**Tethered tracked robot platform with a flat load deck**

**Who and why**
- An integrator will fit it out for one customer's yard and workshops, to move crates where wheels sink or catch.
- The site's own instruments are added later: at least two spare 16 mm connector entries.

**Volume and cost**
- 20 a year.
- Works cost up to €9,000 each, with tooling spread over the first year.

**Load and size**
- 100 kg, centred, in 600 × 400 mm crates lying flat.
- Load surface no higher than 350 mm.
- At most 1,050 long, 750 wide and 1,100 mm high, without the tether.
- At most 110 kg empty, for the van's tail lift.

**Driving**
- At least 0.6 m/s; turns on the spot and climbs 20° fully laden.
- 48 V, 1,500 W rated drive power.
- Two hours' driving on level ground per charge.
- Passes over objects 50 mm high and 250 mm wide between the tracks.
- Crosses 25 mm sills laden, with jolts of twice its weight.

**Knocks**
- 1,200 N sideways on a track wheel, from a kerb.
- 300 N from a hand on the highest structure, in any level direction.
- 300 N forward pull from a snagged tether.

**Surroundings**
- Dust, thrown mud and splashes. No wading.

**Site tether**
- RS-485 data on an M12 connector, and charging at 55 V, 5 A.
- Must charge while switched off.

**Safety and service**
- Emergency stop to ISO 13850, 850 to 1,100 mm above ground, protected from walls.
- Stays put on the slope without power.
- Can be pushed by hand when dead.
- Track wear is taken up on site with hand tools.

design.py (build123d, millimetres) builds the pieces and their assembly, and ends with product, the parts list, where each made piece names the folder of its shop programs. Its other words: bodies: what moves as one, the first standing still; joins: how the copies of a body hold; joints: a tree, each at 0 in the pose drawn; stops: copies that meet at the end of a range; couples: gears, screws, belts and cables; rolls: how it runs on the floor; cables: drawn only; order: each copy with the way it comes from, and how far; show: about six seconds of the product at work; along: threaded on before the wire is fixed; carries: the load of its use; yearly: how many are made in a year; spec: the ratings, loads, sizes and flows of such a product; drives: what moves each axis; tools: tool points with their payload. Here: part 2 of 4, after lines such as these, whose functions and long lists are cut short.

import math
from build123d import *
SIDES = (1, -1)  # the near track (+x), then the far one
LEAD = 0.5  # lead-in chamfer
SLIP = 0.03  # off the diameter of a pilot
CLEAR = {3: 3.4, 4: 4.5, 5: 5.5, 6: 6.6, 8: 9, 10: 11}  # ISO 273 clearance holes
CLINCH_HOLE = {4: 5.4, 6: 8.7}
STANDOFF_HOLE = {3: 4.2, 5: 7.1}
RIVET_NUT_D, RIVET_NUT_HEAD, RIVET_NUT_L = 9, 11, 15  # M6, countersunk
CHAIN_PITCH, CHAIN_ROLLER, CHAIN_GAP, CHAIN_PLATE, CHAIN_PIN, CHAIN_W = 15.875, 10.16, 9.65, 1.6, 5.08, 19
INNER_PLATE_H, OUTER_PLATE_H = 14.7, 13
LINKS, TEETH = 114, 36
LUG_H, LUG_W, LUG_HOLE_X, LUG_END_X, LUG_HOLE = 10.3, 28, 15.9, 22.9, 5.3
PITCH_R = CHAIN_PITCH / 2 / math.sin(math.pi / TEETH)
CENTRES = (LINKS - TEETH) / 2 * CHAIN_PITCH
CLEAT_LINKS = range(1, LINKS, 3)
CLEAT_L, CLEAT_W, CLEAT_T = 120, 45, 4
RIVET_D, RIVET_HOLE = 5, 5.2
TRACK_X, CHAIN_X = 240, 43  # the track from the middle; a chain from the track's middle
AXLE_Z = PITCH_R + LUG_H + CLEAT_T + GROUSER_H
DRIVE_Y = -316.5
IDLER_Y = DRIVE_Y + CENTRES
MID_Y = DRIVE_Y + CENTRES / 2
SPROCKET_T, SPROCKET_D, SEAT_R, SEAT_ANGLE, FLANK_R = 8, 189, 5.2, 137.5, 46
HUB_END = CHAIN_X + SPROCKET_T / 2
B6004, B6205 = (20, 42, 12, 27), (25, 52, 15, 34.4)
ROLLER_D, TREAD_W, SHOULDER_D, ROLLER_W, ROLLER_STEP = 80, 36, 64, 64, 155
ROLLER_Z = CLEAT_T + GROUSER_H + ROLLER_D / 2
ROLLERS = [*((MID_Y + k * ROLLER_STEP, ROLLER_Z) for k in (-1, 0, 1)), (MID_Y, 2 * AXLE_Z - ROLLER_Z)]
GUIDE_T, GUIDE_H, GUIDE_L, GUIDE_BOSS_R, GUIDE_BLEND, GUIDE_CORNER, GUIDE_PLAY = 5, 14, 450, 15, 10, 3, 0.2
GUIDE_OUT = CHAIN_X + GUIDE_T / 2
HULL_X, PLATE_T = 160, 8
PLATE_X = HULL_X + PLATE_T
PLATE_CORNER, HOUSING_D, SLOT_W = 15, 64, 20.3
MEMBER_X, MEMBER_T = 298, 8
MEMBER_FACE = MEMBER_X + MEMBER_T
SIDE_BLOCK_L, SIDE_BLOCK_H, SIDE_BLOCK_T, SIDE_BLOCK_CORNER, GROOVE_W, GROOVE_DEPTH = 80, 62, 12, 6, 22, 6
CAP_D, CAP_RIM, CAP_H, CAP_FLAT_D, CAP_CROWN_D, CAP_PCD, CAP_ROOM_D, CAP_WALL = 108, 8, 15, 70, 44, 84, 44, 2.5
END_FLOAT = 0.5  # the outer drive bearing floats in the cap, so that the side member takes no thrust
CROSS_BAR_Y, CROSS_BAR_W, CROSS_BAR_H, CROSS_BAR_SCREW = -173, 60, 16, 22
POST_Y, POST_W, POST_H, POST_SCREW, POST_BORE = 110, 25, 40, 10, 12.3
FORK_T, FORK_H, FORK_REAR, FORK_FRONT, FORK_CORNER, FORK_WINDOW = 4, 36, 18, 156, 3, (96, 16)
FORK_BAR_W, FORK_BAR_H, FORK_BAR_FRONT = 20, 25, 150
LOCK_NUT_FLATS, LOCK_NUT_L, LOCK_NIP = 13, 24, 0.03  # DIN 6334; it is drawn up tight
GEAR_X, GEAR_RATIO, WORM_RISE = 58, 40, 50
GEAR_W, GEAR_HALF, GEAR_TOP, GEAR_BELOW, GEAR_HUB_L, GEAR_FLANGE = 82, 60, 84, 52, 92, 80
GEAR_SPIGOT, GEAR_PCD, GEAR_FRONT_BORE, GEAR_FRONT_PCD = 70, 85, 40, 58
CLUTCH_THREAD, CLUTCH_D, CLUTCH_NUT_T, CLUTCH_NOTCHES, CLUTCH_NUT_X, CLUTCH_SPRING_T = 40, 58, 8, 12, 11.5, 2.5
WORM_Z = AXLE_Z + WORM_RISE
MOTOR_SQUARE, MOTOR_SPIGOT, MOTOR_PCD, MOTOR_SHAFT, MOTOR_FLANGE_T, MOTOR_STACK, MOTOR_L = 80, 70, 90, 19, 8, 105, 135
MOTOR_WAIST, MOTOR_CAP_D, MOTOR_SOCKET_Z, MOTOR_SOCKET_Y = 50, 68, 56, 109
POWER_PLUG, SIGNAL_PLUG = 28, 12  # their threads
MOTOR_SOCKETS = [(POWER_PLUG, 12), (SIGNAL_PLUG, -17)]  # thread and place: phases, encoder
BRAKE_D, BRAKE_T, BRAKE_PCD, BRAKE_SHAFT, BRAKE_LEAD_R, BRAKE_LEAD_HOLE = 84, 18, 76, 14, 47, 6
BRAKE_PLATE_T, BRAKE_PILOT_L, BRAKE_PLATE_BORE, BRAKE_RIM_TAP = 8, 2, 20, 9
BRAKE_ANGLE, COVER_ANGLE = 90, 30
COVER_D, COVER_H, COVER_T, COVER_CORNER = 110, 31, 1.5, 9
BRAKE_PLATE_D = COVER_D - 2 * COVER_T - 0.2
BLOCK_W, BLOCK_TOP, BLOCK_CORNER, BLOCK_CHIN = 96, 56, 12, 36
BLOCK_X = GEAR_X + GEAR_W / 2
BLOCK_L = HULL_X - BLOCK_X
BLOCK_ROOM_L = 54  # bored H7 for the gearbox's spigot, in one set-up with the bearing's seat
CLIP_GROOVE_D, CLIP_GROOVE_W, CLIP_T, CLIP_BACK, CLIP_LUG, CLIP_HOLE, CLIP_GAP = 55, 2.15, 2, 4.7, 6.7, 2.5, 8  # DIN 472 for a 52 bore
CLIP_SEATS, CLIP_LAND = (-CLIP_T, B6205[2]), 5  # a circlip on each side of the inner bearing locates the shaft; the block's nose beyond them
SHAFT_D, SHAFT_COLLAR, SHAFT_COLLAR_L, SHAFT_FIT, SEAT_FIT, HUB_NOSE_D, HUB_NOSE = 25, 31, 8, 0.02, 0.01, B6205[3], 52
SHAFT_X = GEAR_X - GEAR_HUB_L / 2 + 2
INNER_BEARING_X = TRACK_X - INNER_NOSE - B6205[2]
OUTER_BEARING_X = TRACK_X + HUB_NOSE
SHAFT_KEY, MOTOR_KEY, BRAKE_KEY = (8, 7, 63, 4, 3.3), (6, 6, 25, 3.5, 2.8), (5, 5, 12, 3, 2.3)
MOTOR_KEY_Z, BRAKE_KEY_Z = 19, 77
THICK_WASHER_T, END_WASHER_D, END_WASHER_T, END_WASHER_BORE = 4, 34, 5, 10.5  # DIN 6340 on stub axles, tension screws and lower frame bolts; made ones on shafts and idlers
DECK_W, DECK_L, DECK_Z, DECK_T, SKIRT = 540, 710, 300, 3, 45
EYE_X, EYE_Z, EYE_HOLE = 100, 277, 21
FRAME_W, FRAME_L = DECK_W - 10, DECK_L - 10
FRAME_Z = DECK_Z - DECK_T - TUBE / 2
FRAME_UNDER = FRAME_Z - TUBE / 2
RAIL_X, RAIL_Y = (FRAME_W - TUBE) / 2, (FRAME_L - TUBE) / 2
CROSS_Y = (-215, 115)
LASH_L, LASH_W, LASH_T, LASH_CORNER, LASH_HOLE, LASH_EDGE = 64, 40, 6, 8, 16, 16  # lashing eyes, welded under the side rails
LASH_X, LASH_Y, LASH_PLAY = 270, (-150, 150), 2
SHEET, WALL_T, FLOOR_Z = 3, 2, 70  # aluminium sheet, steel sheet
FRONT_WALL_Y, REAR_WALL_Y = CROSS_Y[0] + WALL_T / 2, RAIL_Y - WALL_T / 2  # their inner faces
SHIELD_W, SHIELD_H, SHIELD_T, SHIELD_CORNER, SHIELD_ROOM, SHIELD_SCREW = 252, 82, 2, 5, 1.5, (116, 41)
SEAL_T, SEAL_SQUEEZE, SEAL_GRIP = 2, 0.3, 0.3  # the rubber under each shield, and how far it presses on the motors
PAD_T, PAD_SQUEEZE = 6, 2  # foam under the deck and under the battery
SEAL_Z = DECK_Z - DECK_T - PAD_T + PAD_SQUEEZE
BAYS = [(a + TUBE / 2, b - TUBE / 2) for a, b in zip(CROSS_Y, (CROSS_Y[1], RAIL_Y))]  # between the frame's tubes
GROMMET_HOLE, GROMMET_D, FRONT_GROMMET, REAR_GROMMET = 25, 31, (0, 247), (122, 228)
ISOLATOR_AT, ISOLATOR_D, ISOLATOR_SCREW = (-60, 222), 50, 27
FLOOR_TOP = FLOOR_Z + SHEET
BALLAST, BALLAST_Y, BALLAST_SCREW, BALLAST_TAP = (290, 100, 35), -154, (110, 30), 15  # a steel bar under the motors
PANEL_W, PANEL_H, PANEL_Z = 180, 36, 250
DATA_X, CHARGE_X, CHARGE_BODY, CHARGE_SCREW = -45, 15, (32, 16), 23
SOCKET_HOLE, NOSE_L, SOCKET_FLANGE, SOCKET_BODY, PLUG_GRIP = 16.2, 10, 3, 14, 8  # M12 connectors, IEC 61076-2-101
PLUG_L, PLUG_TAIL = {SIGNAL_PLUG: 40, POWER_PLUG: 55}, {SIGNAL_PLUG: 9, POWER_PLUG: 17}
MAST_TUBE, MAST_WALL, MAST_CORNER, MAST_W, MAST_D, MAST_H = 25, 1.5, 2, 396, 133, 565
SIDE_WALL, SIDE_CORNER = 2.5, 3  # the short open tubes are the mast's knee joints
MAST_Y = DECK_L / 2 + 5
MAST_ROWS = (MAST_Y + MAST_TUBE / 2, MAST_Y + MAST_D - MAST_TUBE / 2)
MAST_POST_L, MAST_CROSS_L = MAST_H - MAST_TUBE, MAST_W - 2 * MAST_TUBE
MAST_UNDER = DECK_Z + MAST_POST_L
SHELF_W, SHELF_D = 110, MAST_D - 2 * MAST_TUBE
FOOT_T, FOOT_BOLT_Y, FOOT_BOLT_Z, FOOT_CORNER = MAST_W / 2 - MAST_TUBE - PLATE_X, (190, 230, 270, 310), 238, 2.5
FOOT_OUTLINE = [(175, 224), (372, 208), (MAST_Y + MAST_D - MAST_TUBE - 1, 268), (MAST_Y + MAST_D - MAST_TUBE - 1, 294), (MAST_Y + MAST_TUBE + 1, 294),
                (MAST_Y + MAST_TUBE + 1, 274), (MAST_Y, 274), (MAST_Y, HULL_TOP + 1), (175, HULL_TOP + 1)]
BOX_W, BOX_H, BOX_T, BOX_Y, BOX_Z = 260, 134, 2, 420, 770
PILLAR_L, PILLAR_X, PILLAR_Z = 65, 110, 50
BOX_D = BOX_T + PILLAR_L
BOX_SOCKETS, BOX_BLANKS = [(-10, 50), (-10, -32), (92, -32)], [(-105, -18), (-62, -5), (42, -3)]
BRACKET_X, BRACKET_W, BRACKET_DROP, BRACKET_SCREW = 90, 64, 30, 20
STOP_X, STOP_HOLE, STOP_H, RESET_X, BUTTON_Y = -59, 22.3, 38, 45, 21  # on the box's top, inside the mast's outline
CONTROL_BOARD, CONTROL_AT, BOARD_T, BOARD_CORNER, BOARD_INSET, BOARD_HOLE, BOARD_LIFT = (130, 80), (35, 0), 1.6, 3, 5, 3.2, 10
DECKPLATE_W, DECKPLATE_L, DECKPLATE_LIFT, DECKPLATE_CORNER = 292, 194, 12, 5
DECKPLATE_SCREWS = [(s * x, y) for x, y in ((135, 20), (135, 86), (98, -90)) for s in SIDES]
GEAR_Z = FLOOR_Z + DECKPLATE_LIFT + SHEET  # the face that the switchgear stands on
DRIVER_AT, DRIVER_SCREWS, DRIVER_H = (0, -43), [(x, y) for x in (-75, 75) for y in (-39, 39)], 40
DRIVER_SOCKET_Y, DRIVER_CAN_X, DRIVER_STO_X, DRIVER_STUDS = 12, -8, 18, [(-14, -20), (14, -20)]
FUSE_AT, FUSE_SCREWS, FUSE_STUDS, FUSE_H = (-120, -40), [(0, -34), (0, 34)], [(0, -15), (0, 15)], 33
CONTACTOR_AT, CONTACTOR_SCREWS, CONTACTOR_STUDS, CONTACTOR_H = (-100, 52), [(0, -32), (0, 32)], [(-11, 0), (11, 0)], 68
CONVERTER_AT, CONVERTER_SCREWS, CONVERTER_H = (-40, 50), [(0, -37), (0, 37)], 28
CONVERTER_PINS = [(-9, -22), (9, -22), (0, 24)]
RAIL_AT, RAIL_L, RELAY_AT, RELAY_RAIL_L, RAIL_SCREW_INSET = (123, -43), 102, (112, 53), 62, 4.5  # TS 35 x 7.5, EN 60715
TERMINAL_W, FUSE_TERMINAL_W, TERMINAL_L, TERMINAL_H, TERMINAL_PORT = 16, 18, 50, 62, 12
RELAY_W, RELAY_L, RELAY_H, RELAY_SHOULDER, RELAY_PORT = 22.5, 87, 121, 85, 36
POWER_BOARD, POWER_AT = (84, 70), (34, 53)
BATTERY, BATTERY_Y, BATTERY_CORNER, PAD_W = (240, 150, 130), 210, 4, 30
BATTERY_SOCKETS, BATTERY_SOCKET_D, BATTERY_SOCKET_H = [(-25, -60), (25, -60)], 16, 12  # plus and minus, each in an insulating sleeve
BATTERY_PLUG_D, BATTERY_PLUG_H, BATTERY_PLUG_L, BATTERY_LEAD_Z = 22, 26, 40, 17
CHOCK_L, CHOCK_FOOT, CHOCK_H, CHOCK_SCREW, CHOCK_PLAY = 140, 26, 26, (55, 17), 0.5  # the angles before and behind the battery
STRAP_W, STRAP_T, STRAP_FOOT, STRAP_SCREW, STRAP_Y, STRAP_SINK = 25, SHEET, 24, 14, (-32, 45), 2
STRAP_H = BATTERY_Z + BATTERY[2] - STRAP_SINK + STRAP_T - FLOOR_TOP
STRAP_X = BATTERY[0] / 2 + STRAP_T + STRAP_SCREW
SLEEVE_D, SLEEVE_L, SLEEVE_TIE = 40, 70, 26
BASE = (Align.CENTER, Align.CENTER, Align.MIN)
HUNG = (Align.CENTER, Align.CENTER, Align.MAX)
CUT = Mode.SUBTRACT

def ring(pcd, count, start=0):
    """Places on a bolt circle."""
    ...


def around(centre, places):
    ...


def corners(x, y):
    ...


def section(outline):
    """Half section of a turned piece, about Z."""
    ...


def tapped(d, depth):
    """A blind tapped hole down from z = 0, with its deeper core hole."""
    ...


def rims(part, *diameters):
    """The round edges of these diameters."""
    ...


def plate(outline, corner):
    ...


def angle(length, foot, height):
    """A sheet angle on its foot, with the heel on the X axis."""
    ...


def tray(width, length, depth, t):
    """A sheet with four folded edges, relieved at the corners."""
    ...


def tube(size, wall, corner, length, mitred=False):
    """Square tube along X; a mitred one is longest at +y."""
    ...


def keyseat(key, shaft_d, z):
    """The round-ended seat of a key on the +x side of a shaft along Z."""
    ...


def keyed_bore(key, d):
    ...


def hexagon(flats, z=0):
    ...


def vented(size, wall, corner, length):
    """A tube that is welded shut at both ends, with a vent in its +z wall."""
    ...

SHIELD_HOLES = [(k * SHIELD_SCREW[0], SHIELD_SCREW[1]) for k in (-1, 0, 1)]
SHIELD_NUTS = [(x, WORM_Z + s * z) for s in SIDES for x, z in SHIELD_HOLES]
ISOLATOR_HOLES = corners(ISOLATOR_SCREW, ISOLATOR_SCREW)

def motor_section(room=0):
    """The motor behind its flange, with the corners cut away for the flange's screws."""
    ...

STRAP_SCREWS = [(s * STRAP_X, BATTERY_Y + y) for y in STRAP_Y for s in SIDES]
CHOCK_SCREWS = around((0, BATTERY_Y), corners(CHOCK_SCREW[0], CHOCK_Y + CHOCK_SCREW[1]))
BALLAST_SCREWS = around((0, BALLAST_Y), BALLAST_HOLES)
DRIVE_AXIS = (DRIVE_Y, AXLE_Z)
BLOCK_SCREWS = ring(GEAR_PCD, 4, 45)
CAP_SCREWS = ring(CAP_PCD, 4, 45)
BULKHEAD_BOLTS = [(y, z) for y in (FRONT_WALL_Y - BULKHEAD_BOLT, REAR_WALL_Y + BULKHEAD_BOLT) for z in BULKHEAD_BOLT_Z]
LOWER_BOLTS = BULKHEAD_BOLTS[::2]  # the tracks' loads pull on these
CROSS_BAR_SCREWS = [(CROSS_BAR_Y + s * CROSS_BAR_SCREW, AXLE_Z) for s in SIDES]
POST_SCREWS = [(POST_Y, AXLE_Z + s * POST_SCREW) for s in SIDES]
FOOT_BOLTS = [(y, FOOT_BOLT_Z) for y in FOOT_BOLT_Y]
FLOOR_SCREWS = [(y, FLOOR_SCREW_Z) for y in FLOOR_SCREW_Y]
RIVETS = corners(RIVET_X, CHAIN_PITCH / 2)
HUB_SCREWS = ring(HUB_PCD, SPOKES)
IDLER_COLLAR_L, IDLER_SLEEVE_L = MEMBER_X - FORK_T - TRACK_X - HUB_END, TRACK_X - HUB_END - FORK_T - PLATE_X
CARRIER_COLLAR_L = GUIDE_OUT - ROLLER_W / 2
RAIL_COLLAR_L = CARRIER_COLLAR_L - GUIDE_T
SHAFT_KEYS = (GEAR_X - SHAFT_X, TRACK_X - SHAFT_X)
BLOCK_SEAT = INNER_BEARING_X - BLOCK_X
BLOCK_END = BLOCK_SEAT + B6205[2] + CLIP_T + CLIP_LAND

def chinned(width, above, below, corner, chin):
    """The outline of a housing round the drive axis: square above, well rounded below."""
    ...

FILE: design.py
def make_bearing_block():
    """Centres the gearbox's spigot at z = 0; its nose passes the track plate and holds the inner bearing between two circlips."""
    with BuildPart() as part:
        extrude(chinned(BLOCK_W, BLOCK_TOP, BLOCK_W / 2, BLOCK_CORNER, BLOCK_CHIN), BLOCK_L)
        Cylinder((HOUSING_D - SLIP) / 2, BLOCK_END, align=BASE)
        Cylinder(GEAR_SPIGOT / 2, BLOCK_ROOM_L, align=BASE, mode=CUT)
        Hole(B6205[1] / 2)
        with Locations(*[(0, 0, BLOCK_SEAT + z) for z in CLIP_SEATS]):
            Cylinder(CLIP_GROOVE_D / 2, CLIP_GROOVE_W, align=BASE, mode=CUT)
        chamfer([e for e in rims(part, HOUSING_D - SLIP, B6205[1], GEAR_SPIGOT) if not 1 < e.center().Z < BLOCK_END - 1], LEAD)
        with Locations(*BLOCK_SCREWS):
            Hole(CLEAR[8] / 2)
    return part.part


CAP_PILOT = OUTER_BEARING_X - MEMBER_FACE
CAP_SEAT = CAP_PILOT + B6205[2] + END_FLOAT
BEARING_CAP = [(0, CAP_H - CAP_WALL), (CAP_ROOM_D, CAP_H - CAP_WALL), (CAP_ROOM_D, CAP_SEAT), (B6205[1], CAP_SEAT), (B6205[1], CAP_PILOT, LEAD),
               (HOUSING_D - SLIP, CAP_PILOT, LEAD), (HOUSING_D - SLIP, 0), (CAP_D, 0), (CAP_D, CAP_RIM, 3), (CAP_FLAT_D, CAP_RIM),
               (CAP_FLAT_D - 10, CAP_H - 2), (CAP_CROWN_D, CAP_H), (0, CAP_H)]


def make_bearing_cap():
    with BuildPart() as part:
        revolve(section(BEARING_CAP), Axis.Z)
        with Locations(*[(x, y, CAP_RIM) for x, y in CAP_SCREWS]):
            CounterSinkHole(CLEAR[5] / 2, 2.24 * 5 / 2, counter_sink_angle=90)
    return part.part


BRAKE_PLATE = [(BRAKE_PLATE_BORE, -BRAKE_PILOT_L), (GEAR_FRONT_BORE - SLIP, -BRAKE_PILOT_L, LEAD), (GEAR_FRONT_BORE - SLIP, 0), (BRAKE_PLATE_D, 0),
               (BRAKE_PLATE_D, BRAKE_PLATE_T, LEAD), (BRAKE_PLATE_BORE, BRAKE_PLATE_T, LEAD)]
BRAKE_PLATE_SCREWS = ring(GEAR_FRONT_PCD, 4, 45)
BRAKE_SCREWS = ring(BRAKE_PCD, 3, BRAKE_ANGLE)


def on_rim(d):
    """The places of the cover's screws, pointing outward."""
    return [Plane((x, y, BRAKE_PLATE_T / 2), x_dir=(0, 0, 1), z_dir=(x, y, 0)).location for x, y in ring(d, 3, COVER_ANGLE)]


def make_brake_plate():
    with BuildPart() as part:
        revolve(section(BRAKE_PLATE), Axis.Z)
        with Locations(*[(x, y, BRAKE_PLATE_T) for x, y in BRAKE_PLATE_SCREWS]):
            CounterSinkHole(CLEAR[5] / 2, 2.24 * 5 / 2, counter_sink_angle=90)
        with Locations(*BRAKE_SCREWS):
            Hole(4 / 2)
        with Locations((0, BRAKE_LEAD_R)):
            Hole(BRAKE_LEAD_HOLE / 2)
        with Locations(*on_rim(BRAKE_PLATE_D)):
            add(tapped(4, BRAKE_RIM_TAP), mode=CUT)
    return part.part


def make_brake_cover():
    """A spun cup, open at z = 0."""
    with BuildPart() as part:
        Cylinder(COVER_D / 2, COVER_H, align=BASE)
        fillet(part.edges().sort_by(Axis.Z)[-1], COVER_CORNER)
        offset(amount=-COVER_T, openings=part.faces().sort_by(Axis.Z)[0])
        with Locations(*on_rim(COVER_D)):
            Hole(CLEAR[4] / 2, 2 * COVER_T)
    return part.part


# ---------------------------------------------------------------- mast

def make_mast_post():
    return vented(MAST_TUBE, MAST_WALL, MAST_CORNER, MAST_POST_L)


def make_mast_side():
    return tube(MAST_TUBE, SIDE_WALL, SIDE_CORNER, MAST_D)


def make_mast_cross():
    return vented(MAST_TUBE, MAST_WALL, MAST_CORNER, MAST_CROSS_L)


HANGER_X = [s * BRACKET_X + k * BRACKET_SCREW for s in SIDES for k in SIDES]


def make_box_beam():
    """The upper front cross tube, with seats for the rivet nuts that carry the box."""
    with BuildPart() as part:
        add(tube(MAST_TUBE, MAST_WALL, MAST_CORNER, MAST_CROSS_L))
        with Locations(*[(x, 0, MAST_TUBE / 2) for x in HANGER_X]):
            CounterSinkHole(RIVET_NUT_D / 2, RIVET_NUT_HEAD / 2, MAST_TUBE / 2, 90)
    return part.part


def make_mast_shelf():
    with BuildPart() as part:
        Box(SHELF_W, SHELF_D, WALL_T, align=BASE)
    return part.part


def make_mast_foot():
    with BuildPart() as part:
        extrude(plate(FOOT_OUTLINE, FOOT_CORNER), FOOT_T, dir=(0, 0, 1))
        with Locations(*FOOT_BOLTS):
            Hole(CLEAR[8] / 2)
    return part.part


BRACKET_L = BOX_Y - MAST_Y
BRACKET_TOP_HOLE, BRACKET_FACE_HOLE = BOX_Y - MAST_ROWS[0], MAST_UNDER - BOX_Z - PILLAR_Z


def make_bracket():
    """Built on its long leg, with the heel on the X axis."""
    with BuildPart() as part:
        add(angle(BRACKET_W, BRACKET_L, BRACKET_DROP))
        with Locations(*[(s * BRACKET_SCREW, BRACKET_TOP_HOLE) for s in SIDES]):
            Hole(CLEAR[6] / 2)
        with Locations(Plane.XZ), Locations(*[(s * BRACKET_SCREW, BRACKET_FACE_HOLE) for s in SIDES]):
            Hole(CLEAR[4] / 2)
    return part.part


def from_behind(places):
    return [(-x, z) for x, z in places]


def board_holes(size, centre=(0, 0)):
    return around(centre, corners(size[0] / 2 - BOARD_INSET, size[1] / 2 - BOARD_INSET))


PILLARS = corners(PILLAR_X, PILLAR_Z)
BOX_NUTS = [(s * (BRACKET_X - BRACKET_SCREW), PILLAR_Z) for s in SIDES]


def make_mast_box():
    """Built face down."""
    with BuildPart() as part:
        add(tray(BOX_W, BOX_H, BOX_D, BOX_T))
        for d, places in [(SOCKET_HOLE, from_behind(BOX_SOCKETS + BOX_BLANKS)), (CLEAR[4], PILLARS), (CLINCH_HOLE[4], BOX_NUTS)]:
            with Locations(*places):
                Hole(d / 2)
        for d, x in ((STOP_HOLE, STOP_X), (SOCKET_HOLE, RESET_X)):
            with Locations(Location((-x, BOX_H / 2, BUTTON_Y), (-90, 0, 0))):
                Hole(d / 2, BOX_T)
    return part.part


def make_box_lid():
    with BuildPart() as part:
        with BuildSketch():
            RectangleRounded(BOX_W, BOX_H, 2 * BOX_T)
        extrude(amount=BOX_T)
        for d, places in [(CLEAR[4], PILLARS), (STANDOFF_HOLE[3], board_holes(CONTROL_BOARD, CONTROL_AT))]:
            with Locations(*places):
                Hole(d / 2)
    return part.part


# ---------------------------------------------------------------- electrics that are made

UNIT_SCREWS = [place for at, screws in [(DRIVER_AT, DRIVER_SCREWS), (FUSE_AT, FUSE_SCREWS), (CONTACTOR_AT, CONTACTOR_SCREWS), (CONVERTER_AT, CONVERTER_SCREWS)]
               for place in around(at, screws)]


def rail_holes(length):
    return [(0, s * (length / 2 - RAIL_SCREW_INSET)) for s in SIDES]


RAIL_SCREWS = around(RAIL_AT, rail_holes(RAIL_L)) + around(RELAY_AT, [(y, x) for x, y in rail_holes(RELAY_RAIL_L)])
GEAR_SCREWS = UNIT_SCREWS + RAIL_SCREWS


def make_electronics_plate():
    with BuildPart() as part:
        with BuildSketch():
            RectangleRounded(DECKPLATE_W, DECKPLATE_L, DECKPLATE_CORNER)
        extrude(amount=SHEET)
        for d, places in [(CLEAR[5], DECKPLATE_SCREWS), (CLINCH_HOLE[4], GEAR_SCREWS), (STANDOFF_HOLE[3], board_holes(POWER_BOARD, POWER_AT))]:
            with Locations(*places):
                Hole(d / 2)
    return part.part


def board(size):
    with BuildPart() as part:
        with BuildSketch():
            RectangleRounded(*size, BOARD_CORNER)
        extrude(amount=BOARD_T)
        with Locations(*board_holes(size)):
            Hole(BOARD_HOLE / 2)
    return part.part


def make_power_board():
    return board(POWER_BOARD)


def make_control_board():
    return board(CONTROL_BOARD)


def make_battery_strap():
    """A hat, built upside down."""
    half, top = BATTERY[0] / 2 + STRAP_T, STRAP_H - STRAP_T
    with BuildPart() as part:
        with BuildSketch(Plane.XZ) as sketch:
            Polygon((0, 0), (half, 0), (half, top), (half + STRAP_FOOT, top), (half + STRAP_FOOT, STRAP_H), (half - STRAP_T, STRAP_H),
                    (half - STRAP_T, STRAP_T), (0, STRAP_T), align=None)
            for corner, radius in [((half, 0), 2), ((half, top), 1), ((half - STRAP_T, STRAP_H), 2), ((half - STRAP_T, STRAP_T), 1)]:
                fillet(sketch.vertices().sort_by_distance(corner)[0], radius * STRAP_T)
            mirror(about=Plane.YZ)
        extrude(amount=STRAP_W / 2, both=True)
        with Locations(*[(s * STRAP_X, 0) for s in SIDES]):
            Hole(CLEAR[6] / 2)
    return part.part


def make_battery_stop():
    with BuildPart() as part:
        add(angle(CHOCK_L, CHOCK_FOOT, CHOCK_H))
        with Locations(*[(s * CHOCK_SCREW[0], CHOCK_SCREW[1]) for s in SIDES]):
            Hole(CLEAR[6] / 2)
    return part.part


def make_battery_pad():
    """A self-adhesive foam strip under each strap."""
    with BuildPart() as part:
        with BuildSketch():
            RectangleRounded(BATTERY[0] - 10, PAD_W, 5)
        extrude(amount=PAD_T)
    return part.part


# ---------------------------------------------------------------- bought: chain and drive units

def chain_pin(k):
    """(y, z) of pin k from the drive axis: back along the top run, round the idler, and home below."""
    k %= LINKS
    straight, wrap = (LINKS - TEETH) // 2, TEETH // 2
    if k >= straight + wrap:
        y, z = chain_pin(k - straight - wrap)
        return CENTRES - y, -z
    turn = 2 * math.pi * max(k - straight, 0) / TEETH
    return min(k, straight) * CHAIN_PITCH + PITCH_R * math.sin(turn), PITCH_R * math.cos(turn)


def chain_link(k):
    """The middle of link k, from the middle of the loop; its Z points out of the loop."""
    (a, b), (c, d) = chain_pin(k), chain_pin(k + 1)
    return Location((0, (a + c - CENTRES) / 2, (b + d) / 2), (math.degrees(math.atan2(d - b, c - a)), 0, 0))


def chain_pitch(inner, lug):
    """One link with its first pin and roller."""
    x = CHAIN_GAP / 2 + (0 if inner else CHAIN_PLATE + 0.2)
    with BuildPart() as part:
        with BuildSketch(Plane.YZ.offset(x), Plane.YZ.offset(-x - CHAIN_PLATE)):
            SlotCenterToCenter(CHAIN_PITCH, INNER_PLATE_H if inner else OUTER_PLATE_H)
        extrude(amount=CHAIN_PLATE)
        with Locations(Location((0, -CHAIN_PITCH / 2, 0), (0, 90, 0))):
            Cylinder(CHAIN_ROLLER / 2, CHAIN_GAP - 0.2)
            Cylinder(CHAIN_PIN / 2, CHAIN_W)
        if lug:
            with Locations((-x, 0, LUG_H)):
                Box(CHAIN_PLATE, LUG_W, LUG_H, align=(Align.MAX, Align.CENTER, Align.MAX))
                Box(LUG_END_X - x, LUG_W, CHAIN_PLATE, align=(Align.MAX, Align.CENTER, Align.MAX))
            with Locations(*[(-LUG_HOLE_X, s * CHAIN_PITCH / 2) for s in SIDES]):
                Hole(LUG_HOLE / 2)
    return part.part


def make_chain():
    """The closed loop, with its lugs toward -x."""
    with BuildPart() as part:
        pitches = {(inner, lug): chain_pitch(inner, lug) for inner in (0, 1) for lug in (False, True)}
        add([chain_link(k) * pitches[k % 2, k in CLEAT_LINKS] for k in range(LINKS)])
    return part.part


def make_gearbox():
    """The output axis is X; the worm lies above it along Y."""
    worm = Plane((0, 0, WORM_RISE), x_dir=(1, 0, 0), z_dir=(0, -1, 0))
    with BuildPart() as part:
        extrude(Plane.YZ * chinned(2 * GEAR_HALF, GEAR_TOP, GEAR_BELOW, 8, GEAR_HALF - 2), GEAR_W / 2, both=True)
        with Locations((0, 0, GEAR_TOP)), GridLocations(14, 1, 5, 1):
            Box(8, 2 * GEAR_HALF, 10, mode=CUT)  # cooling ribs
        with Locations(Plane.YZ):
            Cylinder((GEAR_SPIGOT - SLIP) / 2, GEAR_W + 5)
        with Locations(worm.offset(-GEAR_FLANGE)):
            Cylinder(30, GEAR_FLANGE - GEAR_HALF, align=BASE)
            Box(MOTOR_SQUARE, MOTOR_SQUARE, 12, align=BASE)
            Cylinder(MOTOR_SPIGOT / 2, 3.5, align=BASE, mode=CUT)
            with Locations(*ring(MOTOR_PCD, 4, 45)):
                Cylinder(6 / 2, 12, align=BASE, mode=CUT)
        with Locations(Plane.YZ):
            Cylinder(84 / 2, 24.2, mode=CUT)  # the wheel's chamber
            Hole(40.06 / 2)
        with Locations(Plane.YZ.offset(GEAR_W / 2 - 7), Plane.YZ.offset(7 - GEAR_W / 2)), Locations(*BLOCK_SCREWS):
            Cylinder(8 / 2, 14, mode=CUT)
        revolve(worm * section([(0, -GEAR_FLANGE), (30.06, -GEAR_FLANGE), (30.06, -70.1), (34.06, -70.1), (34.06, -35.9), (24, -35.9), (24, 36.5), (17.06, 36.5),
                                (17.06, GEAR_HALF - 2.5), (GEAR_FRONT_BORE, GEAR_HALF - 2.5), (GEAR_FRONT_BORE, GEAR_HALF), (0, GEAR_HALF)]),
                Axis(worm.origin, worm.z_dir), mode=CUT)
        with Locations(worm.offset(GEAR_HALF)), Locations(*BRAKE_PLATE_SCREWS):
            Hole(5 / 2, 12)
    return part.part


def make_worm():
    """Hollow toward the motor, with a second shaft end for the brake."""
    with BuildPart() as part:
        revolve(section([(0, -76), (30, -76), (30, -70), (34, -70), (34, -36), (20, -36), (20, 36), (17, 36), (17, 57), (BRAKE_SHAFT - SHAFT_FIT, 57),
                         (BRAKE_SHAFT - SHAFT_FIT, 85, LEAD), (0, 85)]), Axis.Z)
        extrude(Plane.XY.offset(-76) * keyed_bore(MOTOR_KEY, MOTOR_SHAFT), 33, mode=CUT)
        add(keyseat(BRAKE_KEY, BRAKE_SHAFT, BRAKE_KEY_Z), mode=CUT)
    return part.part


CLUTCH_SEAT = CLUTCH_NUT_X - GEAR_X
CLUTCH_END = CLUTCH_SEAT - CLUTCH_NUT_T - 0.5


def make_worm_wheel():
    """Rim and hollow hub, gripped between the clutch's cones by a disc spring at the inner end."""
    with BuildPart() as part:
        with Locations((0, 0, CLUTCH_END)):
            Cylinder(CLUTCH_THREAD / 2, GEAR_HUB_L / 2 - CLUTCH_END, align=BASE)
        Cylinder(79 / 2, 24)
        with Locations((0, 0, CLUTCH_SEAT)):
            Cylinder(CLUTCH_D / 2 - 1, CLUTCH_SPRING_T, align=BASE)
        extrude(keyed_bore(SHAFT_KEY, SHAFT_D), GEAR_HUB_L, both=True, mode=CUT)
    return part.part


def make_clutch_nut():
    """Sets the slip torque. Backed off with a hook spanner from under the nose, it frees the track, so that a dead robot can be pushed."""
    with BuildPart() as part:
        with BuildSketch():
            Circle(CLUTCH_D / 2)
            with PolarLocations(CLUTCH_D / 2, CLUTCH_NOTCHES):
                Rectangle(5, 6, mode=CUT)
        extrude(amount=CLUTCH_NUT_T)
        Hole(CLUTCH_THREAD / 2)
    return part.part


def make_motor():
    """Flange at z = 0, shaft toward +z, sockets on the +y side."""
    with BuildPart() as part:
        with BuildSketch():
            RectangleRounded(MOTOR_SQUARE, MOTOR_SQUARE, 5)
        extrude(amount=-MOTOR_FLANGE_T)
        extrude(motor_section(), -MOTOR_STACK)
        with Locations(*ring(MOTOR_PCD, 4, 45)):
            Hole(CLEAR[6] / 2)
        Cylinder((MOTOR_SPIGOT - SLIP) / 2, 3, align=BASE)
        with Locations((0, 0, -MOTOR_STACK)):
            Cylinder(MOTOR_CAP_D / 2, MOTOR_L - MOTOR_STACK, align=HUNG)  # encoder cap
        for d, x in MOTOR_SOCKETS:
            with Locations((x, MOTOR_SOCKET_Z, -MOTOR_SOCKET_Y)):
                Box(d + 4, 2 * (MOTOR_SOCKET_Z - MOTOR_SQUARE / 2), 24, align=BASE)
                Cylinder(d / 2, NOSE_L, align=HUNG)
        revolve(section([(0, 3), (20.06, 3), (20.06, -15.9), (45, -15.9), (45, -96.1), (20.06, -96.1), (20.06, -120), (0, -120)]), Axis.Z, mode=CUT)
    return part.part


def make_motor_rotor():
    with BuildPart() as part:
        revolve(section([(0, -118), (20, -118), (20, -96), (44, -96), (44, -16), (20, -16), (20, 3), (MOTOR_SHAFT - SHAFT_FIT, 3),
                         (MOTOR_SHAFT - SHAFT_FIT, 35, LEAD), (0, 35)]), Axis.Z)
        add(keyseat(MOTOR_KEY, MOTOR_SHAFT, MOTOR_KEY_Z), mode=CUT)
    return part.part


def make_brake():
    """Friction flange, armature and magnet, with the lead's outlet at +y."""
    with BuildPart() as part:
        Cylinder(BRAKE_D / 2, BRAKE_T, align=BASE)
        with Locations((0, BRAKE_LEAD_R - 2, BRAKE_T)):
            Box(10, 11, 8, align=HUNG)
        Hole(27 / 2)
        with Locations((0, 0, 2)):
            Cylinder(66 / 2, 4.2, align=BASE, mode=CUT)
        with Locations(*BRAKE_SCREWS):
            Hole(CLEAR[4] / 2)
    return part.part


def make_brake_disc():
    with BuildPart() as part:
        with Locations((0, 0, 2.1)):
            Cylinder(26 / 2, 14, align=BASE)
            Cylinder(64 / 2, 4, align=BASE)
        extrude(keyed_bore(BRAKE_KEY, BRAKE_SHAFT), BRAKE_T, mode=CUT)
    return part.part


def make_key(key):
    """Its bottom lies at x = 0, its length along Z."""
    return keyseat(key, 2 * key[3], 0)


def make_ring(bearing, outer):
    bore, outside, width, shoulder = bearing
    with BuildPart() as part:
        Cylinder((outside if outer else shoulder) / 2, width, align=BASE)
        Hole((shoulder + 0.6 if outer else bore) / 2)
        chamfer(rims(part, outside if outer else bore), LEAD)
    return part.part


# ---------------------------------------------------------------- bought: electrics

def footed(width, length, screws):
    """The 4 mm foot of a unit that is screwed to the electronics plate."""
    with BuildPart() as part:
        with BuildSketch():
            RectangleRounded(width, length, 4)
        extrude(amount=4)
        with Locations(*screws):
            Hole(CLEAR[4] / 2)
    return part.part


DRIVER_SOCKETS = [(d, s * GEAR_X + x, DRIVER_SOCKET_Y) for s in SIDES for d, x in MOTOR_SOCKETS] + [(SIGNAL_PLUG, x, DRIVER_SOCKET_Y) for x in (DRIVER_CAN_X, DRIVER_STO_X)]
STUD_H = 12


def make_driver():
    with BuildPart() as part:
        add(footed(184, 90, DRIVER_SCREWS))
        Box(172, 64, DRIVER_H, align=BASE)
        with Locations((0, -32, 4), (0, 32, 4)), GridLocations(8, 1, 17, 1):
            Box(4, 8, DRIVER_H, align=BASE, mode=CUT)  # cooling ribs
        for d, x, y in DRIVER_SOCKETS:
            with Locations((x, y, DRIVER_H)):
                Cylinder(d / 2, NOSE_L, align=BASE)
        with Locations(*[(x, y, DRIVER_H) for x, y in DRIVER_STUDS]):
            Cylinder(5, STUD_H, align=BASE)
    return part.part


def make_fuse_holder():
    with BuildPart() as part:
        add(footed(28, 80, FUSE_SCREWS))
        Box(26, 54, FUSE_H - 8, align=BASE)
        with Locations(*FUSE_STUDS):
            Cylinder(5, FUSE_H, align=BASE)
    return part.part


COIL_AT = (26, 0, 40)


def make_contactor():
    with BuildPart() as part:
        add(footed(24, 76, CONTACTOR_SCREWS))
        Cylinder(23, CONTACTOR_H - 10, align=BASE)
        with Locations(*CONTACTOR_STUDS):
            Cylinder(4, CONTACTOR_H, align=BASE)
        with Locations(COIL_AT):
            Box(8, 12, 9, align=(Align.MAX, Align.CENTER, Align.CENTER))
    return part.part


def make_converter():
    with BuildPart() as part:
        add(footed(50, 86, CONVERTER_SCREWS))
        Box(50, 62, CONVERTER_H - 4, align=BASE)
        with Locations(*CONVERTER_PINS):
            Box(10, 8, CONVERTER_H, align=BASE)
    return part.part


def rail_section(room=0):
    with BuildSketch(Plane.XZ) as sketch:
        Rectangle(27 + 2 * room, 7.5, align=(Align.CENTER, Align.MIN))
        with Locations((0, 7)):
            Rectangle(35 + 2 * room, 1)
        if not room:
            with Locations((0, 1)):
                Rectangle(25, 7, align=(Align.CENTER, Align.MIN), mode=CUT)
    return sketch.sketch


def make_terminal_rail(length):
    with BuildPart() as part:
        extrude(rail_section(), length / 2, both=True)
        with Locations(*rail_holes(length)):
            Hole(CLEAR[4] / 2)
    return part.part


def make_terminal(width, length, height):
    """A block that grips the rail's lips."""
    half = [(length / 2, 4), (length / 2, height - 8), (length / 2 - 4, height)]
    with BuildPart() as part:
        with BuildSketch(Plane.XZ):
            Polygon(*half, *[(-x, z) for x, z in reversed(half)], align=None)
        extrude(amount=width / 2, both=True)
        extrude(rail_section(0.05), width, both=True, mode=CUT)
    return part.part


def make_safety_relay():
    """Its plug-in terminals lie on the two shoulders."""
    with BuildPart() as part:
        add(make_terminal(RELAY_W, RELAY_L, RELAY_SHOULDER))
        with Locations((0, 0, RELAY_SHOULDER)):
            Box(2 * RELAY_PORT - 16, RELAY_W, RELAY_H - RELAY_SHOULDER, align=BASE)
    return part.part


def make_battery():
    """The straps lie in two grooves across its lid."""
    width, length, height = BATTERY
    with BuildPart() as part:
        Box(width, length, height - STRAP_SINK, align=BASE)
        fillet(part.edges().filter_by(Axis.Y), BATTERY_CORNER)
        with BuildSketch(Plane.XY.offset(height)):
            RectangleRounded(width - 3 * BATTERY_CORNER, length - 4, 3)
            with Locations(*[(0, y) for y in STRAP_Y]):
                Rectangle(width, STRAP_W + 0.6, mode=CUT)
        extrude(amount=-STRAP_SINK)
        with Locations(*[(x, y, height) for x, y in BATTERY_SOCKETS]):
            Cylinder(BATTERY_SOCKET_D / 2, BATTERY_SOCKET_H, align=BASE)
    return part.part


def make_battery_plug():
    """An insulated elbow over the socket's sleeve, with its lead toward -y."""
    with BuildPart() as part:
        Cylinder(BATTERY_PLUG_D / 2, BATTERY_PLUG_H, align=BASE)
        with Locations(Plane.XZ), Locations((0, BATTERY_LEAD_Z)):
            Cylinder(7, BATTERY_PLUG_L, align=BASE)
        Cylinder((BATTERY_SOCKET_D - 0.04) / 2, BATTERY_SOCKET_H, align=BASE, mode=CUT)
    return part.part


ISOLATOR_STUDS, ISOLATOR_DEPTH = (-12, 12), 45


def make_isolator():
    with BuildPart() as part:
        with BuildSketch():
            RectangleRounded(68, 68, 7)
        extrude(amount=5)
        with Locations(*ISOLATOR_HOLES):
            Hole(CLEAR[4] / 2)
        Cylinder(24, 12, align=BASE)
        Box(46, 12, 28, align=BASE)  # handle
        Cylinder(ISOLATOR_D / 2, ISOLATOR_DEPTH - 12, align=HUNG)
        with Locations(*[(x, 0) for x in ISOLATOR_STUDS]):
            Cylinder(4, ISOLATOR_DEPTH, align=HUNG)
    return part.part


STOP_DEPTH, RESET_DEPTH = 32, 26


def make_stop_button():
    with BuildPart() as part:
        revolve(section([(0, -STOP_DEPTH), (20, -STOP_DEPTH), (20, -12), (22, -12), (22, 0), (29, 0), (29, 12), (20, 12), (20, STOP_H - 13), (40, STOP_H - 11),
                         (40, STOP_H - 2, 4), (0, STOP_H)]), Axis.Z)
    return part.part


def make_reset_button():
    with BuildPart() as part:
        revolve(section([(0, -RESET_DEPTH), (14, -RESET_DEPTH), (14, -12), (16, -12), (16, 0), (19, 0), (19, 2, LEAD), (12, 2), (12, 4), (0, 4)]), Axis.Z)
    return part.part


def make_socket():
    with BuildPart() as part:
        extrude(hexagon(18), SOCKET_FLANGE)
        Cylinder(12 / 2, SOCKET_FLANGE + NOSE_L, align=BASE)
        Cylinder(16 / 2, SOCKET_BODY, align=HUNG)
    return part.part


def make_blanking_plug():
    with BuildPart() as part:
        revolve(section([(0, -8), (16, -8), (16, 0), (20, 0), (20, 4, 1), (0, 4)]), Axis.Z)
    return part.part


def make_plug(d):
    """A moulded plug with its coupling nut at z = 0."""
    with BuildPart() as part:
        revolve(section([(0, PLUG_GRIP), (d, PLUG_GRIP), (d, 0), (d + 3, 0, 0.4), (d + 3, 13), (d + 1, 13), (d + 1, PLUG_L[d] - 12), (PLUG_TAIL[d], PLUG_L[d]),
                         (0, PLUG_L[d])]), Axis.Z)
    return part.part


CHARGE_DEPTH, CHARGE_SHROUD, CHARGE_PLUG_L = 18, 14, 30


def make_charge_socket():
    with BuildPart() as part:
        with BuildSketch():
            RectangleRounded(2 * CHARGE_SCREW + 10, 26, 3)
        extrude(amount=3)
        with BuildSketch():
            RectangleRounded(*CHARGE_BODY, 2)
        extrude(amount=-CHARGE_DEPTH)
        Box(34, 22, CHARGE_SHROUD, align=BASE)
        with Locations((0, 0, 3)):
            Box(28, 16, CHARGE_SHROUD, align=BASE, mode=CUT)
        with Locations(*[(s * CHARGE_SCREW, 0) for s in SIDES]):
            Hole(CLEAR[4] / 2)
    return part.part


def make_charge_plug():
    with BuildPart() as part:
        Box(28, 16.04, CHARGE_SHROUD - 3, align=BASE)
        with Locations((0, 0, CHARGE_SHROUD - 3)):
            Box(34, 22, CHARGE_PLUG_L - CHARGE_SHROUD + 3, align=BASE)
        chamfer(part.edges().group_by(Axis.Z)[-1], 3)
    return part.part


def make_barrel(d, length):
    """A coupling, ferrule, grip or sleeve on a cable, along Z."""
    with BuildPart() as part:
        revolve(section([(0, 0), (d, 0, d / 5), (d, length, d / 5), (0, length)]), Axis.Z)
    return part.part


def make_grommet():
    with BuildPart() as part:
        revolve(section([(19, -3), (GROMMET_D, -3, 1), (GROMMET_D, 0), (GROMMET_HOLE, 0), (GROMMET_HOLE, WALL_T), (GROMMET_D, WALL_T), (GROMMET_D, WALL_T + 3, 1),
                         (19, WALL_T + 3)]), Axis.Z)
    return part.part


MAST_CABLE = 6


def make_post_tie():
    """Round the post and the three cables on its -x face."""
    with BuildPart() as part:
        with BuildSketch() as sketch:
            with Locations((-MAST_CABLE / 2, 0)):
                RectangleRounded(MAST_TUBE + MAST_CABLE + 2.4, MAST_TUBE + 2.4, MAST_CORNER + 1.2)
                RectangleRounded(MAST_TUBE + MAST_CABLE, MAST_TUBE, MAST_CORNER, mode=CUT)
        extrude(sketch.sketch, 3.5, both=True)
    return part.part


def make_sleeve_tie():
    with BuildPart() as part:
        Cylinder(SLEEVE_D / 2 + 1.2, 8)
        Hole(SLEEVE_D / 2)
    return part.part


# ---------------------------------------------------------------- bought: fasteners

HEADS = {"ISO4762": {4: (7, 4, 3), 6: (10, 6, 5), 8: (13, 8, 6)},  # diameter, height, key
         "ISO7380": {3: (5.7, 1.65, 2), 4: (7.6, 2.2, 2.5), 5: (9.5, 2.75, 3), 6: (10.5, 3.3, 4), 8: (14, 4.4, 5), 10: (17.5, 5.5, 6)},
         "ISO10642": {5: (11.2, 3.1, 3)}, "ISO4017": {10: (16, 6.4, 0)}}


def make_screw(standard, d, length):
    across, high, key = HEADS[standard][d]
    with BuildPart() as part:
        revolve(section([(0, -length), (d, -length, 0.1 * d), (d, 0), (0, 0)]), Axis.Z)
        if standard == "ISO4017":
            extrude(hexagon(across), high)
        elif standard == "ISO4762":
            revolve(section([(0, 0), (across, 0), (across, high, 0.08 * d), (0, high)]), Axis.Z)
        elif standard == "ISO10642":
            Cone(d / 2, across / 2, high, align=HUNG)
            high = 0
        else:
            with BuildSketch(Plane.XZ):
                with BuildLine():
                    Polyline((0.2 * across, high), (0, high), (0, 0), (across / 2, 0), (across / 2, 0.15 * high))
                    ThreePointArc((across / 2, 0.15 * high), (0.39 * across, 0.64 * high), (0.2 * across, high))
                make_face()
            revolve(axis=Axis.Z)
        if key:
            extrude(hexagon(key, high), -0.55 * HEADS[standard][d][1], mode=CUT)
    return part.part


def make_nut(d, flats, high, insert=0):
    """A hexagon nut or pillar; insert is the height of a nylon ring."""
    with BuildPart() as part:
        extrude(hexagon(flats), high)
        if insert:
            with Locations((0, 0, high)):
                Cone(0.47 * flats, 0.4 * flats, insert, align=BASE)
        Hole(d / 2)
    return part.part


def make_bush(bore, d, high):
    """A washer or a standoff."""
    with BuildPart() as part:
        Cylinder(d / 2, high, align=BASE)
        Hole(bore / 2)
    return part.part

def make_clinch_nut(d, across, high):
    with BuildPart() as part:
        revolve(section([(d, -0.9), (CLINCH_HOLE[d], -0.9), (CLINCH_HOLE[d], 0), (across, 0), (across, high), (d, high)]), Axis.Z)
    return part.part


def make_rivet_nut():
    sink = (RIVET_NUT_HEAD - RIVET_NUT_D) / 2
    with BuildPart() as part:
        revolve(section([(6, -RIVET_NUT_L), (RIVET_NUT_D, -RIVET_NUT_L), (RIVET_NUT_D, -sink), (RIVET_NUT_HEAD, 0), (6, 0)]), Axis.Z)
    return part.part


def make_rivet():
    grip, head, high = CLEAT_T + CHAIN_PLATE, 1.75 * RIVET_D / 2, 0.6 * RIVET_D
    dome = (head ** 2 + high ** 2) / (2 * high)
    with BuildPart() as part:
        with BuildSketch(Plane.XZ):
            with BuildLine():
                RadiusArc((0, high), (head, 0), dome)
                Polyline((head, 0), (RIVET_D / 2, 0), (RIVET_D / 2, -grip), (head, -grip))
                RadiusArc((head, -grip), (0, -grip - high), dome)
                Line((0, -grip - high), (0, high))
            make_face()
        revolve(axis=Axis.Z)
    return part.part


def make_circlip():
    """As it lies in its groove, with its gap and both eyes toward +y."""
    eyes = [(s * (CLIP_GAP + CLIP_LUG) / 2, CLIP_GROOVE_D / 2 - 0.7 * CLIP_LUG) for s in SIDES]
    with BuildPart() as part:
        with BuildSketch():
            Circle(CLIP_GROOVE_D / 2)
            with Locations((0, 1)):
                Circle(CLIP_GROOVE_D / 2 - CLIP_BACK + 1, mode=CUT)
            with Locations(*eyes):
                Circle(CLIP_LUG / 2 - 0.5)
            Rectangle(CLIP_GAP, CLIP_GROOVE_D, align=(Align.CENTER, Align.MIN), mode=CUT)
        extrude(amount=CLIP_T)
        with Locations(*eyes):
            Hole(CLIP_HOLE / 2)
    return part.part


EYE_RISE = 20


def make_eye_bolt():
    with BuildPart() as part:
        revolve(section([(0, -13), (6, -13, 0.6), (6, 0), (20, 0), (20, 4), (14, 6), (0, 6)]), Axis.Z)
        with Locations(Plane.YZ), Locations((0, EYE_RISE)):
            Torus(14, 3.5)
    return part.part


# ---------------------------------------------------------------- where each copy lies

def placed(point, z_dir, x_dir=None):
    return Plane(point, x_dir=x_dir, z_dir=z_dir).location


def outward(side, x, y, z):
    """At x from the middle on that side, with Z pointing away from the middle and Y up."""
    return placed((side * x, y, z), (side, 0, 0), (0, side, 0))


def inward(side, x, y, z):
    return placed((side * x, y, z), (-side, 0, 0), (0, -side, 0))


def forward(x, y, z):
    return placed((x, y, z), (0, -1, 0), (1, 0, 0))


def backward(x, y, z):
    return placed((x, y, z), (0, 1, 0), (-1, 0, 0))


def down(x, y, z):
    return Location((x, y, z), (0, 180, 0))


def upright(side, x, t):
    """A flat piece drawn in (y, z), whose inner face lies at x from the middle."""
    return placed((x if side > 0 else -x - t, 0, 0), (1, 0, 0), (0, 1, 0))


def each_side(way, x, places):
    return [way(s, x, y, z) for s in SIDES for y, z in places]


def on(frames, places, z=0):
    return [frame * Location((x, y, z)) for frame in frames for x, y in places]


def lifted(frames, z):
    return on(frames, [(0, 0)], z)


def along(ends, by=0):
    """A piece on a cable: from its first point toward its second."""
    return placed(ends[0], Vector(ends[1]) - Vector(ends[0])) * Location((0, 0, by))


IDLER_AXIS = (IDLER_Y, AXLE_Z)
WORLD, GEAR_DECK = [Location()], [Location((0, 0, GEAR_Z))]
TRACKS = [Location((s * TRACK_X, MID_Y, AXLE_Z)) for s in SIDES]
CLEATS = [track * chain_link(k) * Location((0, 0, LUG_H)) for track in TRACKS for k in CLEAT_LINKS]
SPROCKETS = [way(s, TRACK_X + k * CHAIN_X, y, AXLE_Z) for y in (DRIVE_Y, IDLER_Y) for s in SIDES for k, way in ((1, outward), (-1, inward))]
WORMS = [forward(s * GEAR_X, DRIVE_Y, WORM_Z) for s in SIDES]
MOTORS, BRAKE_PLATES = lifted(WORMS, -GEAR_FLANGE), lifted(WORMS, GEAR_HALF)
BRAKES = lifted(BRAKE_PLATES, BRAKE_PLATE_T)
SHAFTS = each_side(outward, SHAFT_X, [DRIVE_AXIS])
CAPS = each_side(outward, MEMBER_FACE, [DRIVE_AXIS])
JACKS = [backward(s * TRACK_X, POST_Y + POST_W / 2, AXLE_Z) for s in SIDES]
BOX_FACE, LID_INSIDE, LID_OUTSIDE = [forward(0, BOX_Y, BOX_Z)], [forward(0, BOX_Y + BOX_D, BOX_Z)], [backward(0, BOX_Y + BOX_D + BOX_T, BOX_Z)]
BOX_INSIDE = [backward(0, BOX_Y + BOX_T, BOX_Z)]
PANEL = [forward(0, -FRAME_L / 2, 0)]
ISOLATOR = backward(ISOLATOR_AT[0], REAR_WALL_Y + WALL_T, ISOLATOR_AT[1])
CONTROL = on(LID_INSIDE, [CONTROL_AT], BOARD_LIFT - BOX_T)[0]
POWER = Location((*POWER_AT, GEAR_Z - SHEET + BOARD_LIFT))
DRIVER = Location((*DRIVER_AT, GEAR_Z))
SOCKETS = on(BOX_FACE, BOX_SOCKETS) + on(PANEL, [(DATA_X, PANEL_Z)])
RAIL, RELAY = Location((*RAIL_AT, GEAR_Z)), Location((*RELAY_AT, GEAR_Z), (0, 0, 90))
ROW_END = TERMINAL_W + FUSE_TERMINAL_W
TERMINALS = on([RAIL], [(0, s * (ROW_END - k * width)) for s, width in ((-1, TERMINAL_W), (1, FUSE_TERMINAL_W)) for k in (0.5, 1.5)])  # two returns, two fuses
SHIELDS = [backward(0, FRONT_WALL_Y, WORM_Z) * Location((0, 0, 0), (0, 0, turn)) for turn in (0, 180)]
BUTTONS = [Location((x, BOX_Y + BUTTON_Y, BOX_Z + BOX_H / 2)) for x in (STOP_X, RESET_X)]
BUTTON_NUTS = [at * down(0, 0, -BOX_T) for at in BUTTONS]
EYES = [forward(s * EYE_X, -FRAME_L / 2, EYE_Z) for s in SIDES]
HANGERS = [down(x, MAST_ROWS[0], MAST_UNDER) for x in HANGER_X]


def plugs(d):
    """The plugs of one thread: on both motors, then on the driver."""
    return [*(motor * Location((x, MOTOR_SOCKET_Z, -MOTOR_SOCKET_Y - NOSE_L + PLUG_GRIP), (180, 0, 0)) for motor in MOTORS for size, x in MOTOR_SOCKETS if size == d),
            *(DRIVER * Location((x, y, DRIVER_H + NOSE_L - PLUG_GRIP)) for size, x, y in DRIVER_SOCKETS if size == d)]


def beside_rollers(length, rollers):
    """A collar on each side of these rollers, the inner one first."""
    return [outward(s, TRACK_X + k * (ROLLER_W + length) / 2, y, z) for s in SIDES for y, z in rollers for k in (-1, 1)]


AXLE_WASHERS = each_side(inward, HULL_X, ROLLERS)
IDLER_WASHERS = each_side(outward, MEMBER_FACE, [IDLER_AXIS])
ROLLER_WASHERS = each_side(outward, TRACK_X + GUIDE_OUT, ROLLERS)
SHAFT_WASHERS = each_side(outward, OUTER_BEARING_X + B6205[2], [DRIVE_AXIS])
ROLLER_BEARINGS = [way(s, TRACK_X + k * (ROLLER_W / 2 - B6004[2]), y, z) for s in SIDES for y, z in ROLLERS for k, way in ((-1, inward), (1, outward))]
IDLER_BEARINGS = [way(s, TRACK_X + k * (HUB_END - B6004[2]), *IDLER_AXIS) for s in SIDES for k, way in ((-1, inward), (1, outward))]
DRIVE_BEARINGS = [outward(s, x, *DRIVE_AXIS) for s in SIDES for x in (INNER_BEARING_X, OUTER_BEARING_X)]
MAST_LEVELS = (DECK_Z - MAST_TUBE / 2, MAST_UNDER + MAST_TUBE / 2)

AT = {
    "Deck": [down(0, 0, DECK_Z)],
    "Side rail": [Location((s * RAIL_X, 0, FRAME_Z), (0, 0, -90 * s)) for s in SIDES],
    "Front rail": [Location((0, -RAIL_Y, FRAME_Z), (0, 0, 180))],
    "Rear rail": [Location((0, RAIL_Y, FRAME_Z))],
    "Cross tube": [backward(0, y, FRAME_Z) for y in CROSS_Y],
    "Front bulkhead": [forward(0, FRONT_WALL_Y, 0)],
    "Rear bulkhead": [backward(0, REAR_WALL_Y, 0)],
    "Front panel": lifted(PANEL, -WALL_T),
    "Lashing eye": [Location((s * LASH_X, y, FRAME_UNDER - LASH_T), (0, 0, 90 - 90 * s)) for s in SIDES for y in LASH_Y],
    "Floor": [Location((0, 0, FLOOR_Z))],
    "Ballast": [Location((0, BALLAST_Y, FLOOR_TOP))],
    "Ballast screw": [down(x, y, FLOOR_Z) for x, y in BALLAST_SCREWS],
    "Track plate": [upright(1, HULL_X, PLATE_T)],
    "Far track plate": [upright(-1, HULL_X, PLATE_T)],
    "Front deck seal": [Location((s * (HULL_X + PLATE_T / 2), sum(BAYS[0]) / 2, SEAL_Z)) for s in SIDES],
    "Rear deck seal": [Location((s * (HULL_X + PLATE_T / 2), sum(BAYS[1]) / 2, SEAL_Z)) for s in SIDES],
    "Motor seal": SHIELDS,
    "Motor shield": lifted(SHIELDS, SEAL_T - SEAL_SQUEEZE),
    "Shield screw": on(SHIELDS, SHIELD_HOLES, SEAL_T - SEAL_SQUEEZE + SHIELD_T),
    "Shield nut": [forward(x, FRONT_WALL_Y - WALL_T, z) for x, z in SHIELD_NUTS],
    "Side member": [upright(s, MEMBER_X, MEMBER_T) for s in SIDES],
    "Side block": each_side(outward, MEMBER_FACE, [(CROSS_BAR_Y, AXLE_Z)]),
    "Cross bar": each_side(outward, PLATE_X, [(CROSS_BAR_Y, AXLE_Z)]),
    "Tension post": each_side(outward, PLATE_X, [(POST_Y, AXLE_Z)]),
    "Fork arm": [placed((s * x, *IDLER_AXIS), (s * k, 0, 0), (0, 1, 0)) for s in SIDES for x, k in ((PLATE_X + FORK_T, -1), (MEMBER_X - FORK_T, 1))],
    "Fork bar": each_side(outward, PLATE_X + FORK_T, [(IDLER_Y - FORK_BAR_FRONT + FORK_BAR_W / 2, AXLE_Z)]),
    "Tension screw": JACKS,
    "Tension washer": [jack * down(0, 0, -POST_W) for jack in JACKS],
    "Tension nut": [jack * down(0, 0, LOCK_NIP - POST_W - THICK_WASHER_T) for jack in JACKS],
    "Chain": [track * Location((k * CHAIN_X, 0, 0), (0, 0, 90 - 90 * k)) for s, track in zip(SIDES, TRACKS) for k in (s, -s)],
    "Cleat": CLEATS,
    "Rivet": on(CLEATS, RIVETS, CLEAT_T),
    "Chain rail": [outward(s, TRACK_X + k * CHAIN_X - GUIDE_T / 2, MID_Y, ROLLER_Z) for s in SIDES for k in (-1, 1)],
    "Rail collar": beside_rollers(RAIL_COLLAR_L, ROLLERS[:-1]),
    "Carrier collar": beside_rollers(CARRIER_COLLAR_L, ROLLERS[-1:]),
    "Drive sprocket": SPROCKETS[:4],
    "Idler sprocket": SPROCKETS[4:],
    "Sprocket screw": on(SPROCKETS, HUB_SCREWS, SPROCKET_T / 2),
    "Drive hub": each_side(outward, TRACK_X, [DRIVE_AXIS]),
    "Idler hub": each_side(outward, TRACK_X, [IDLER_AXIS]),
    "Idler axle": each_side(outward, PLATE_X, [IDLER_AXIS]),
    "Idler spacer": each_side(outward, TRACK_X, [IDLER_AXIS]),
    "Idler collar": each_side(outward, TRACK_X + HUB_END + IDLER_COLLAR_L / 2, [IDLER_AXIS]),
    "Idler sleeve": each_side(outward, TRACK_X - HUB_END - IDLER_SLEEVE_L / 2, [IDLER_AXIS]),
    "Idler bearing inner": IDLER_BEARINGS,
    "Idler bearing outer": IDLER_BEARINGS,
    "Idler screw": lifted(IDLER_WASHERS, END_WASHER_T),
    "Stub axle": each_side(outward, PLATE_X, ROLLERS),
    "Axle washer": AXLE_WASHERS,
    "Axle screw": lifted(AXLE_WASHERS, THICK_WASHER_T),
    "Roller": each_side(outward, TRACK_X, ROLLERS),
    "Roller spacer": each_side(outward, TRACK_X, ROLLERS),
    "Roller bearing inner": ROLLER_BEARINGS,
    "Roller bearing outer": ROLLER_BEARINGS,
    "Roller washer": ROLLER_WASHERS,
    "Roller screw": lifted(ROLLER_WASHERS, THICK_WASHER_T),
    "Gearbox": [Location((s * GEAR_X, *DRIVE_AXIS)) for s in SIDES],
    "Worm": WORMS,
    "Worm wheel": each_side(outward, GEAR_X, [DRIVE_AXIS]),
    "Clutch nut": each_side(inward, CLUTCH_NUT_X, [DRIVE_AXIS]),
    "Motor": MOTORS,
    "Motor rotor": MOTORS,
    "Motor key": on(MOTORS, [(MOTOR_SHAFT / 2 - MOTOR_KEY[3], 0)], MOTOR_KEY_Z),
    "Motor screw": [motor * down(x, y, -MOTOR_FLANGE_T) for motor in MOTORS for x, y in ring(MOTOR_PCD, 4, 45)],
    "Brake plate": BRAKE_PLATES,
    "Brake plate screw": on(BRAKES, BRAKE_PLATE_SCREWS),
    "Brake": BRAKES,
    "Brake disc": BRAKES,
    "Brake key": on(WORMS, [(BRAKE_SHAFT / 2 - BRAKE_KEY[3], 0)], BRAKE_KEY_Z),
    "Brake screw": on(BRAKES, BRAKE_SCREWS, BRAKE_T),
    "Brake cover": BRAKE_PLATES,
    "Cover screw": [frame * place for frame in BRAKE_PLATES for place in on_rim(COVER_D)],
    "Bearing block": each_side(outward, BLOCK_X, [DRIVE_AXIS]),
    "Circlip": [outward(s, INNER_BEARING_X + x, *DRIVE_AXIS) for s in SIDES for x in CLIP_SEATS],
    "Block screw": each_side(outward, PLATE_X, around(DRIVE_AXIS, BLOCK_SCREWS)),
    "Drive shaft": SHAFTS,
    "Shaft key": [shaft * Location((SHAFT_D / 2 - SHAFT_KEY[3], 0, z)) for shaft in SHAFTS for z in SHAFT_KEYS],
    "Drive bearing inner": DRIVE_BEARINGS,
    "Drive bearing outer": DRIVE_BEARINGS,
    "End washer": SHAFT_WASHERS + IDLER_WASHERS,
    "Shaft screw": lifted(SHAFT_WASHERS, END_WASHER_T),
    "Bearing cap": CAPS,
    "Cap screw": on(CAPS, CAP_SCREWS, CAP_RIM),
    "Frame bolt": each_side(outward, PLATE_X + 2, BULKHEAD_BOLTS),
    "Frame washer": each_side(outward, PLATE_X, BULKHEAD_BOLTS),
    "Flange washer": each_side(inward, HULL_X - WALL_T, LOWER_BOLTS),
    "Frame nut": [inward(s, HULL_X - WALL_T - (THICK_WASHER_T if bolt in LOWER_BOLTS else 0), *bolt) for s in SIDES for bolt in BULKHEAD_BOLTS],
    "Post screw": each_side(inward, HULL_X, CROSS_BAR_SCREWS + POST_SCREWS) + each_side(outward, MEMBER_FACE, POST_SCREWS),
    "Side block screw": each_side(outward, MEMBER_FACE + SIDE_BLOCK_T - GROOVE_DEPTH, CROSS_BAR_SCREWS),
    "Floor nut": each_side(inward, HULL_X - SHEET, FLOOR_SCREWS) + [down(x, y, FLOOR_Z) for x, y in STRAP_SCREWS + CHOCK_SCREWS],
    "Floor screw": each_side(outward, PLATE_X, FLOOR_SCREWS),
    "Floor standoff": on(WORLD, DECKPLATE_SCREWS, FLOOR_Z),
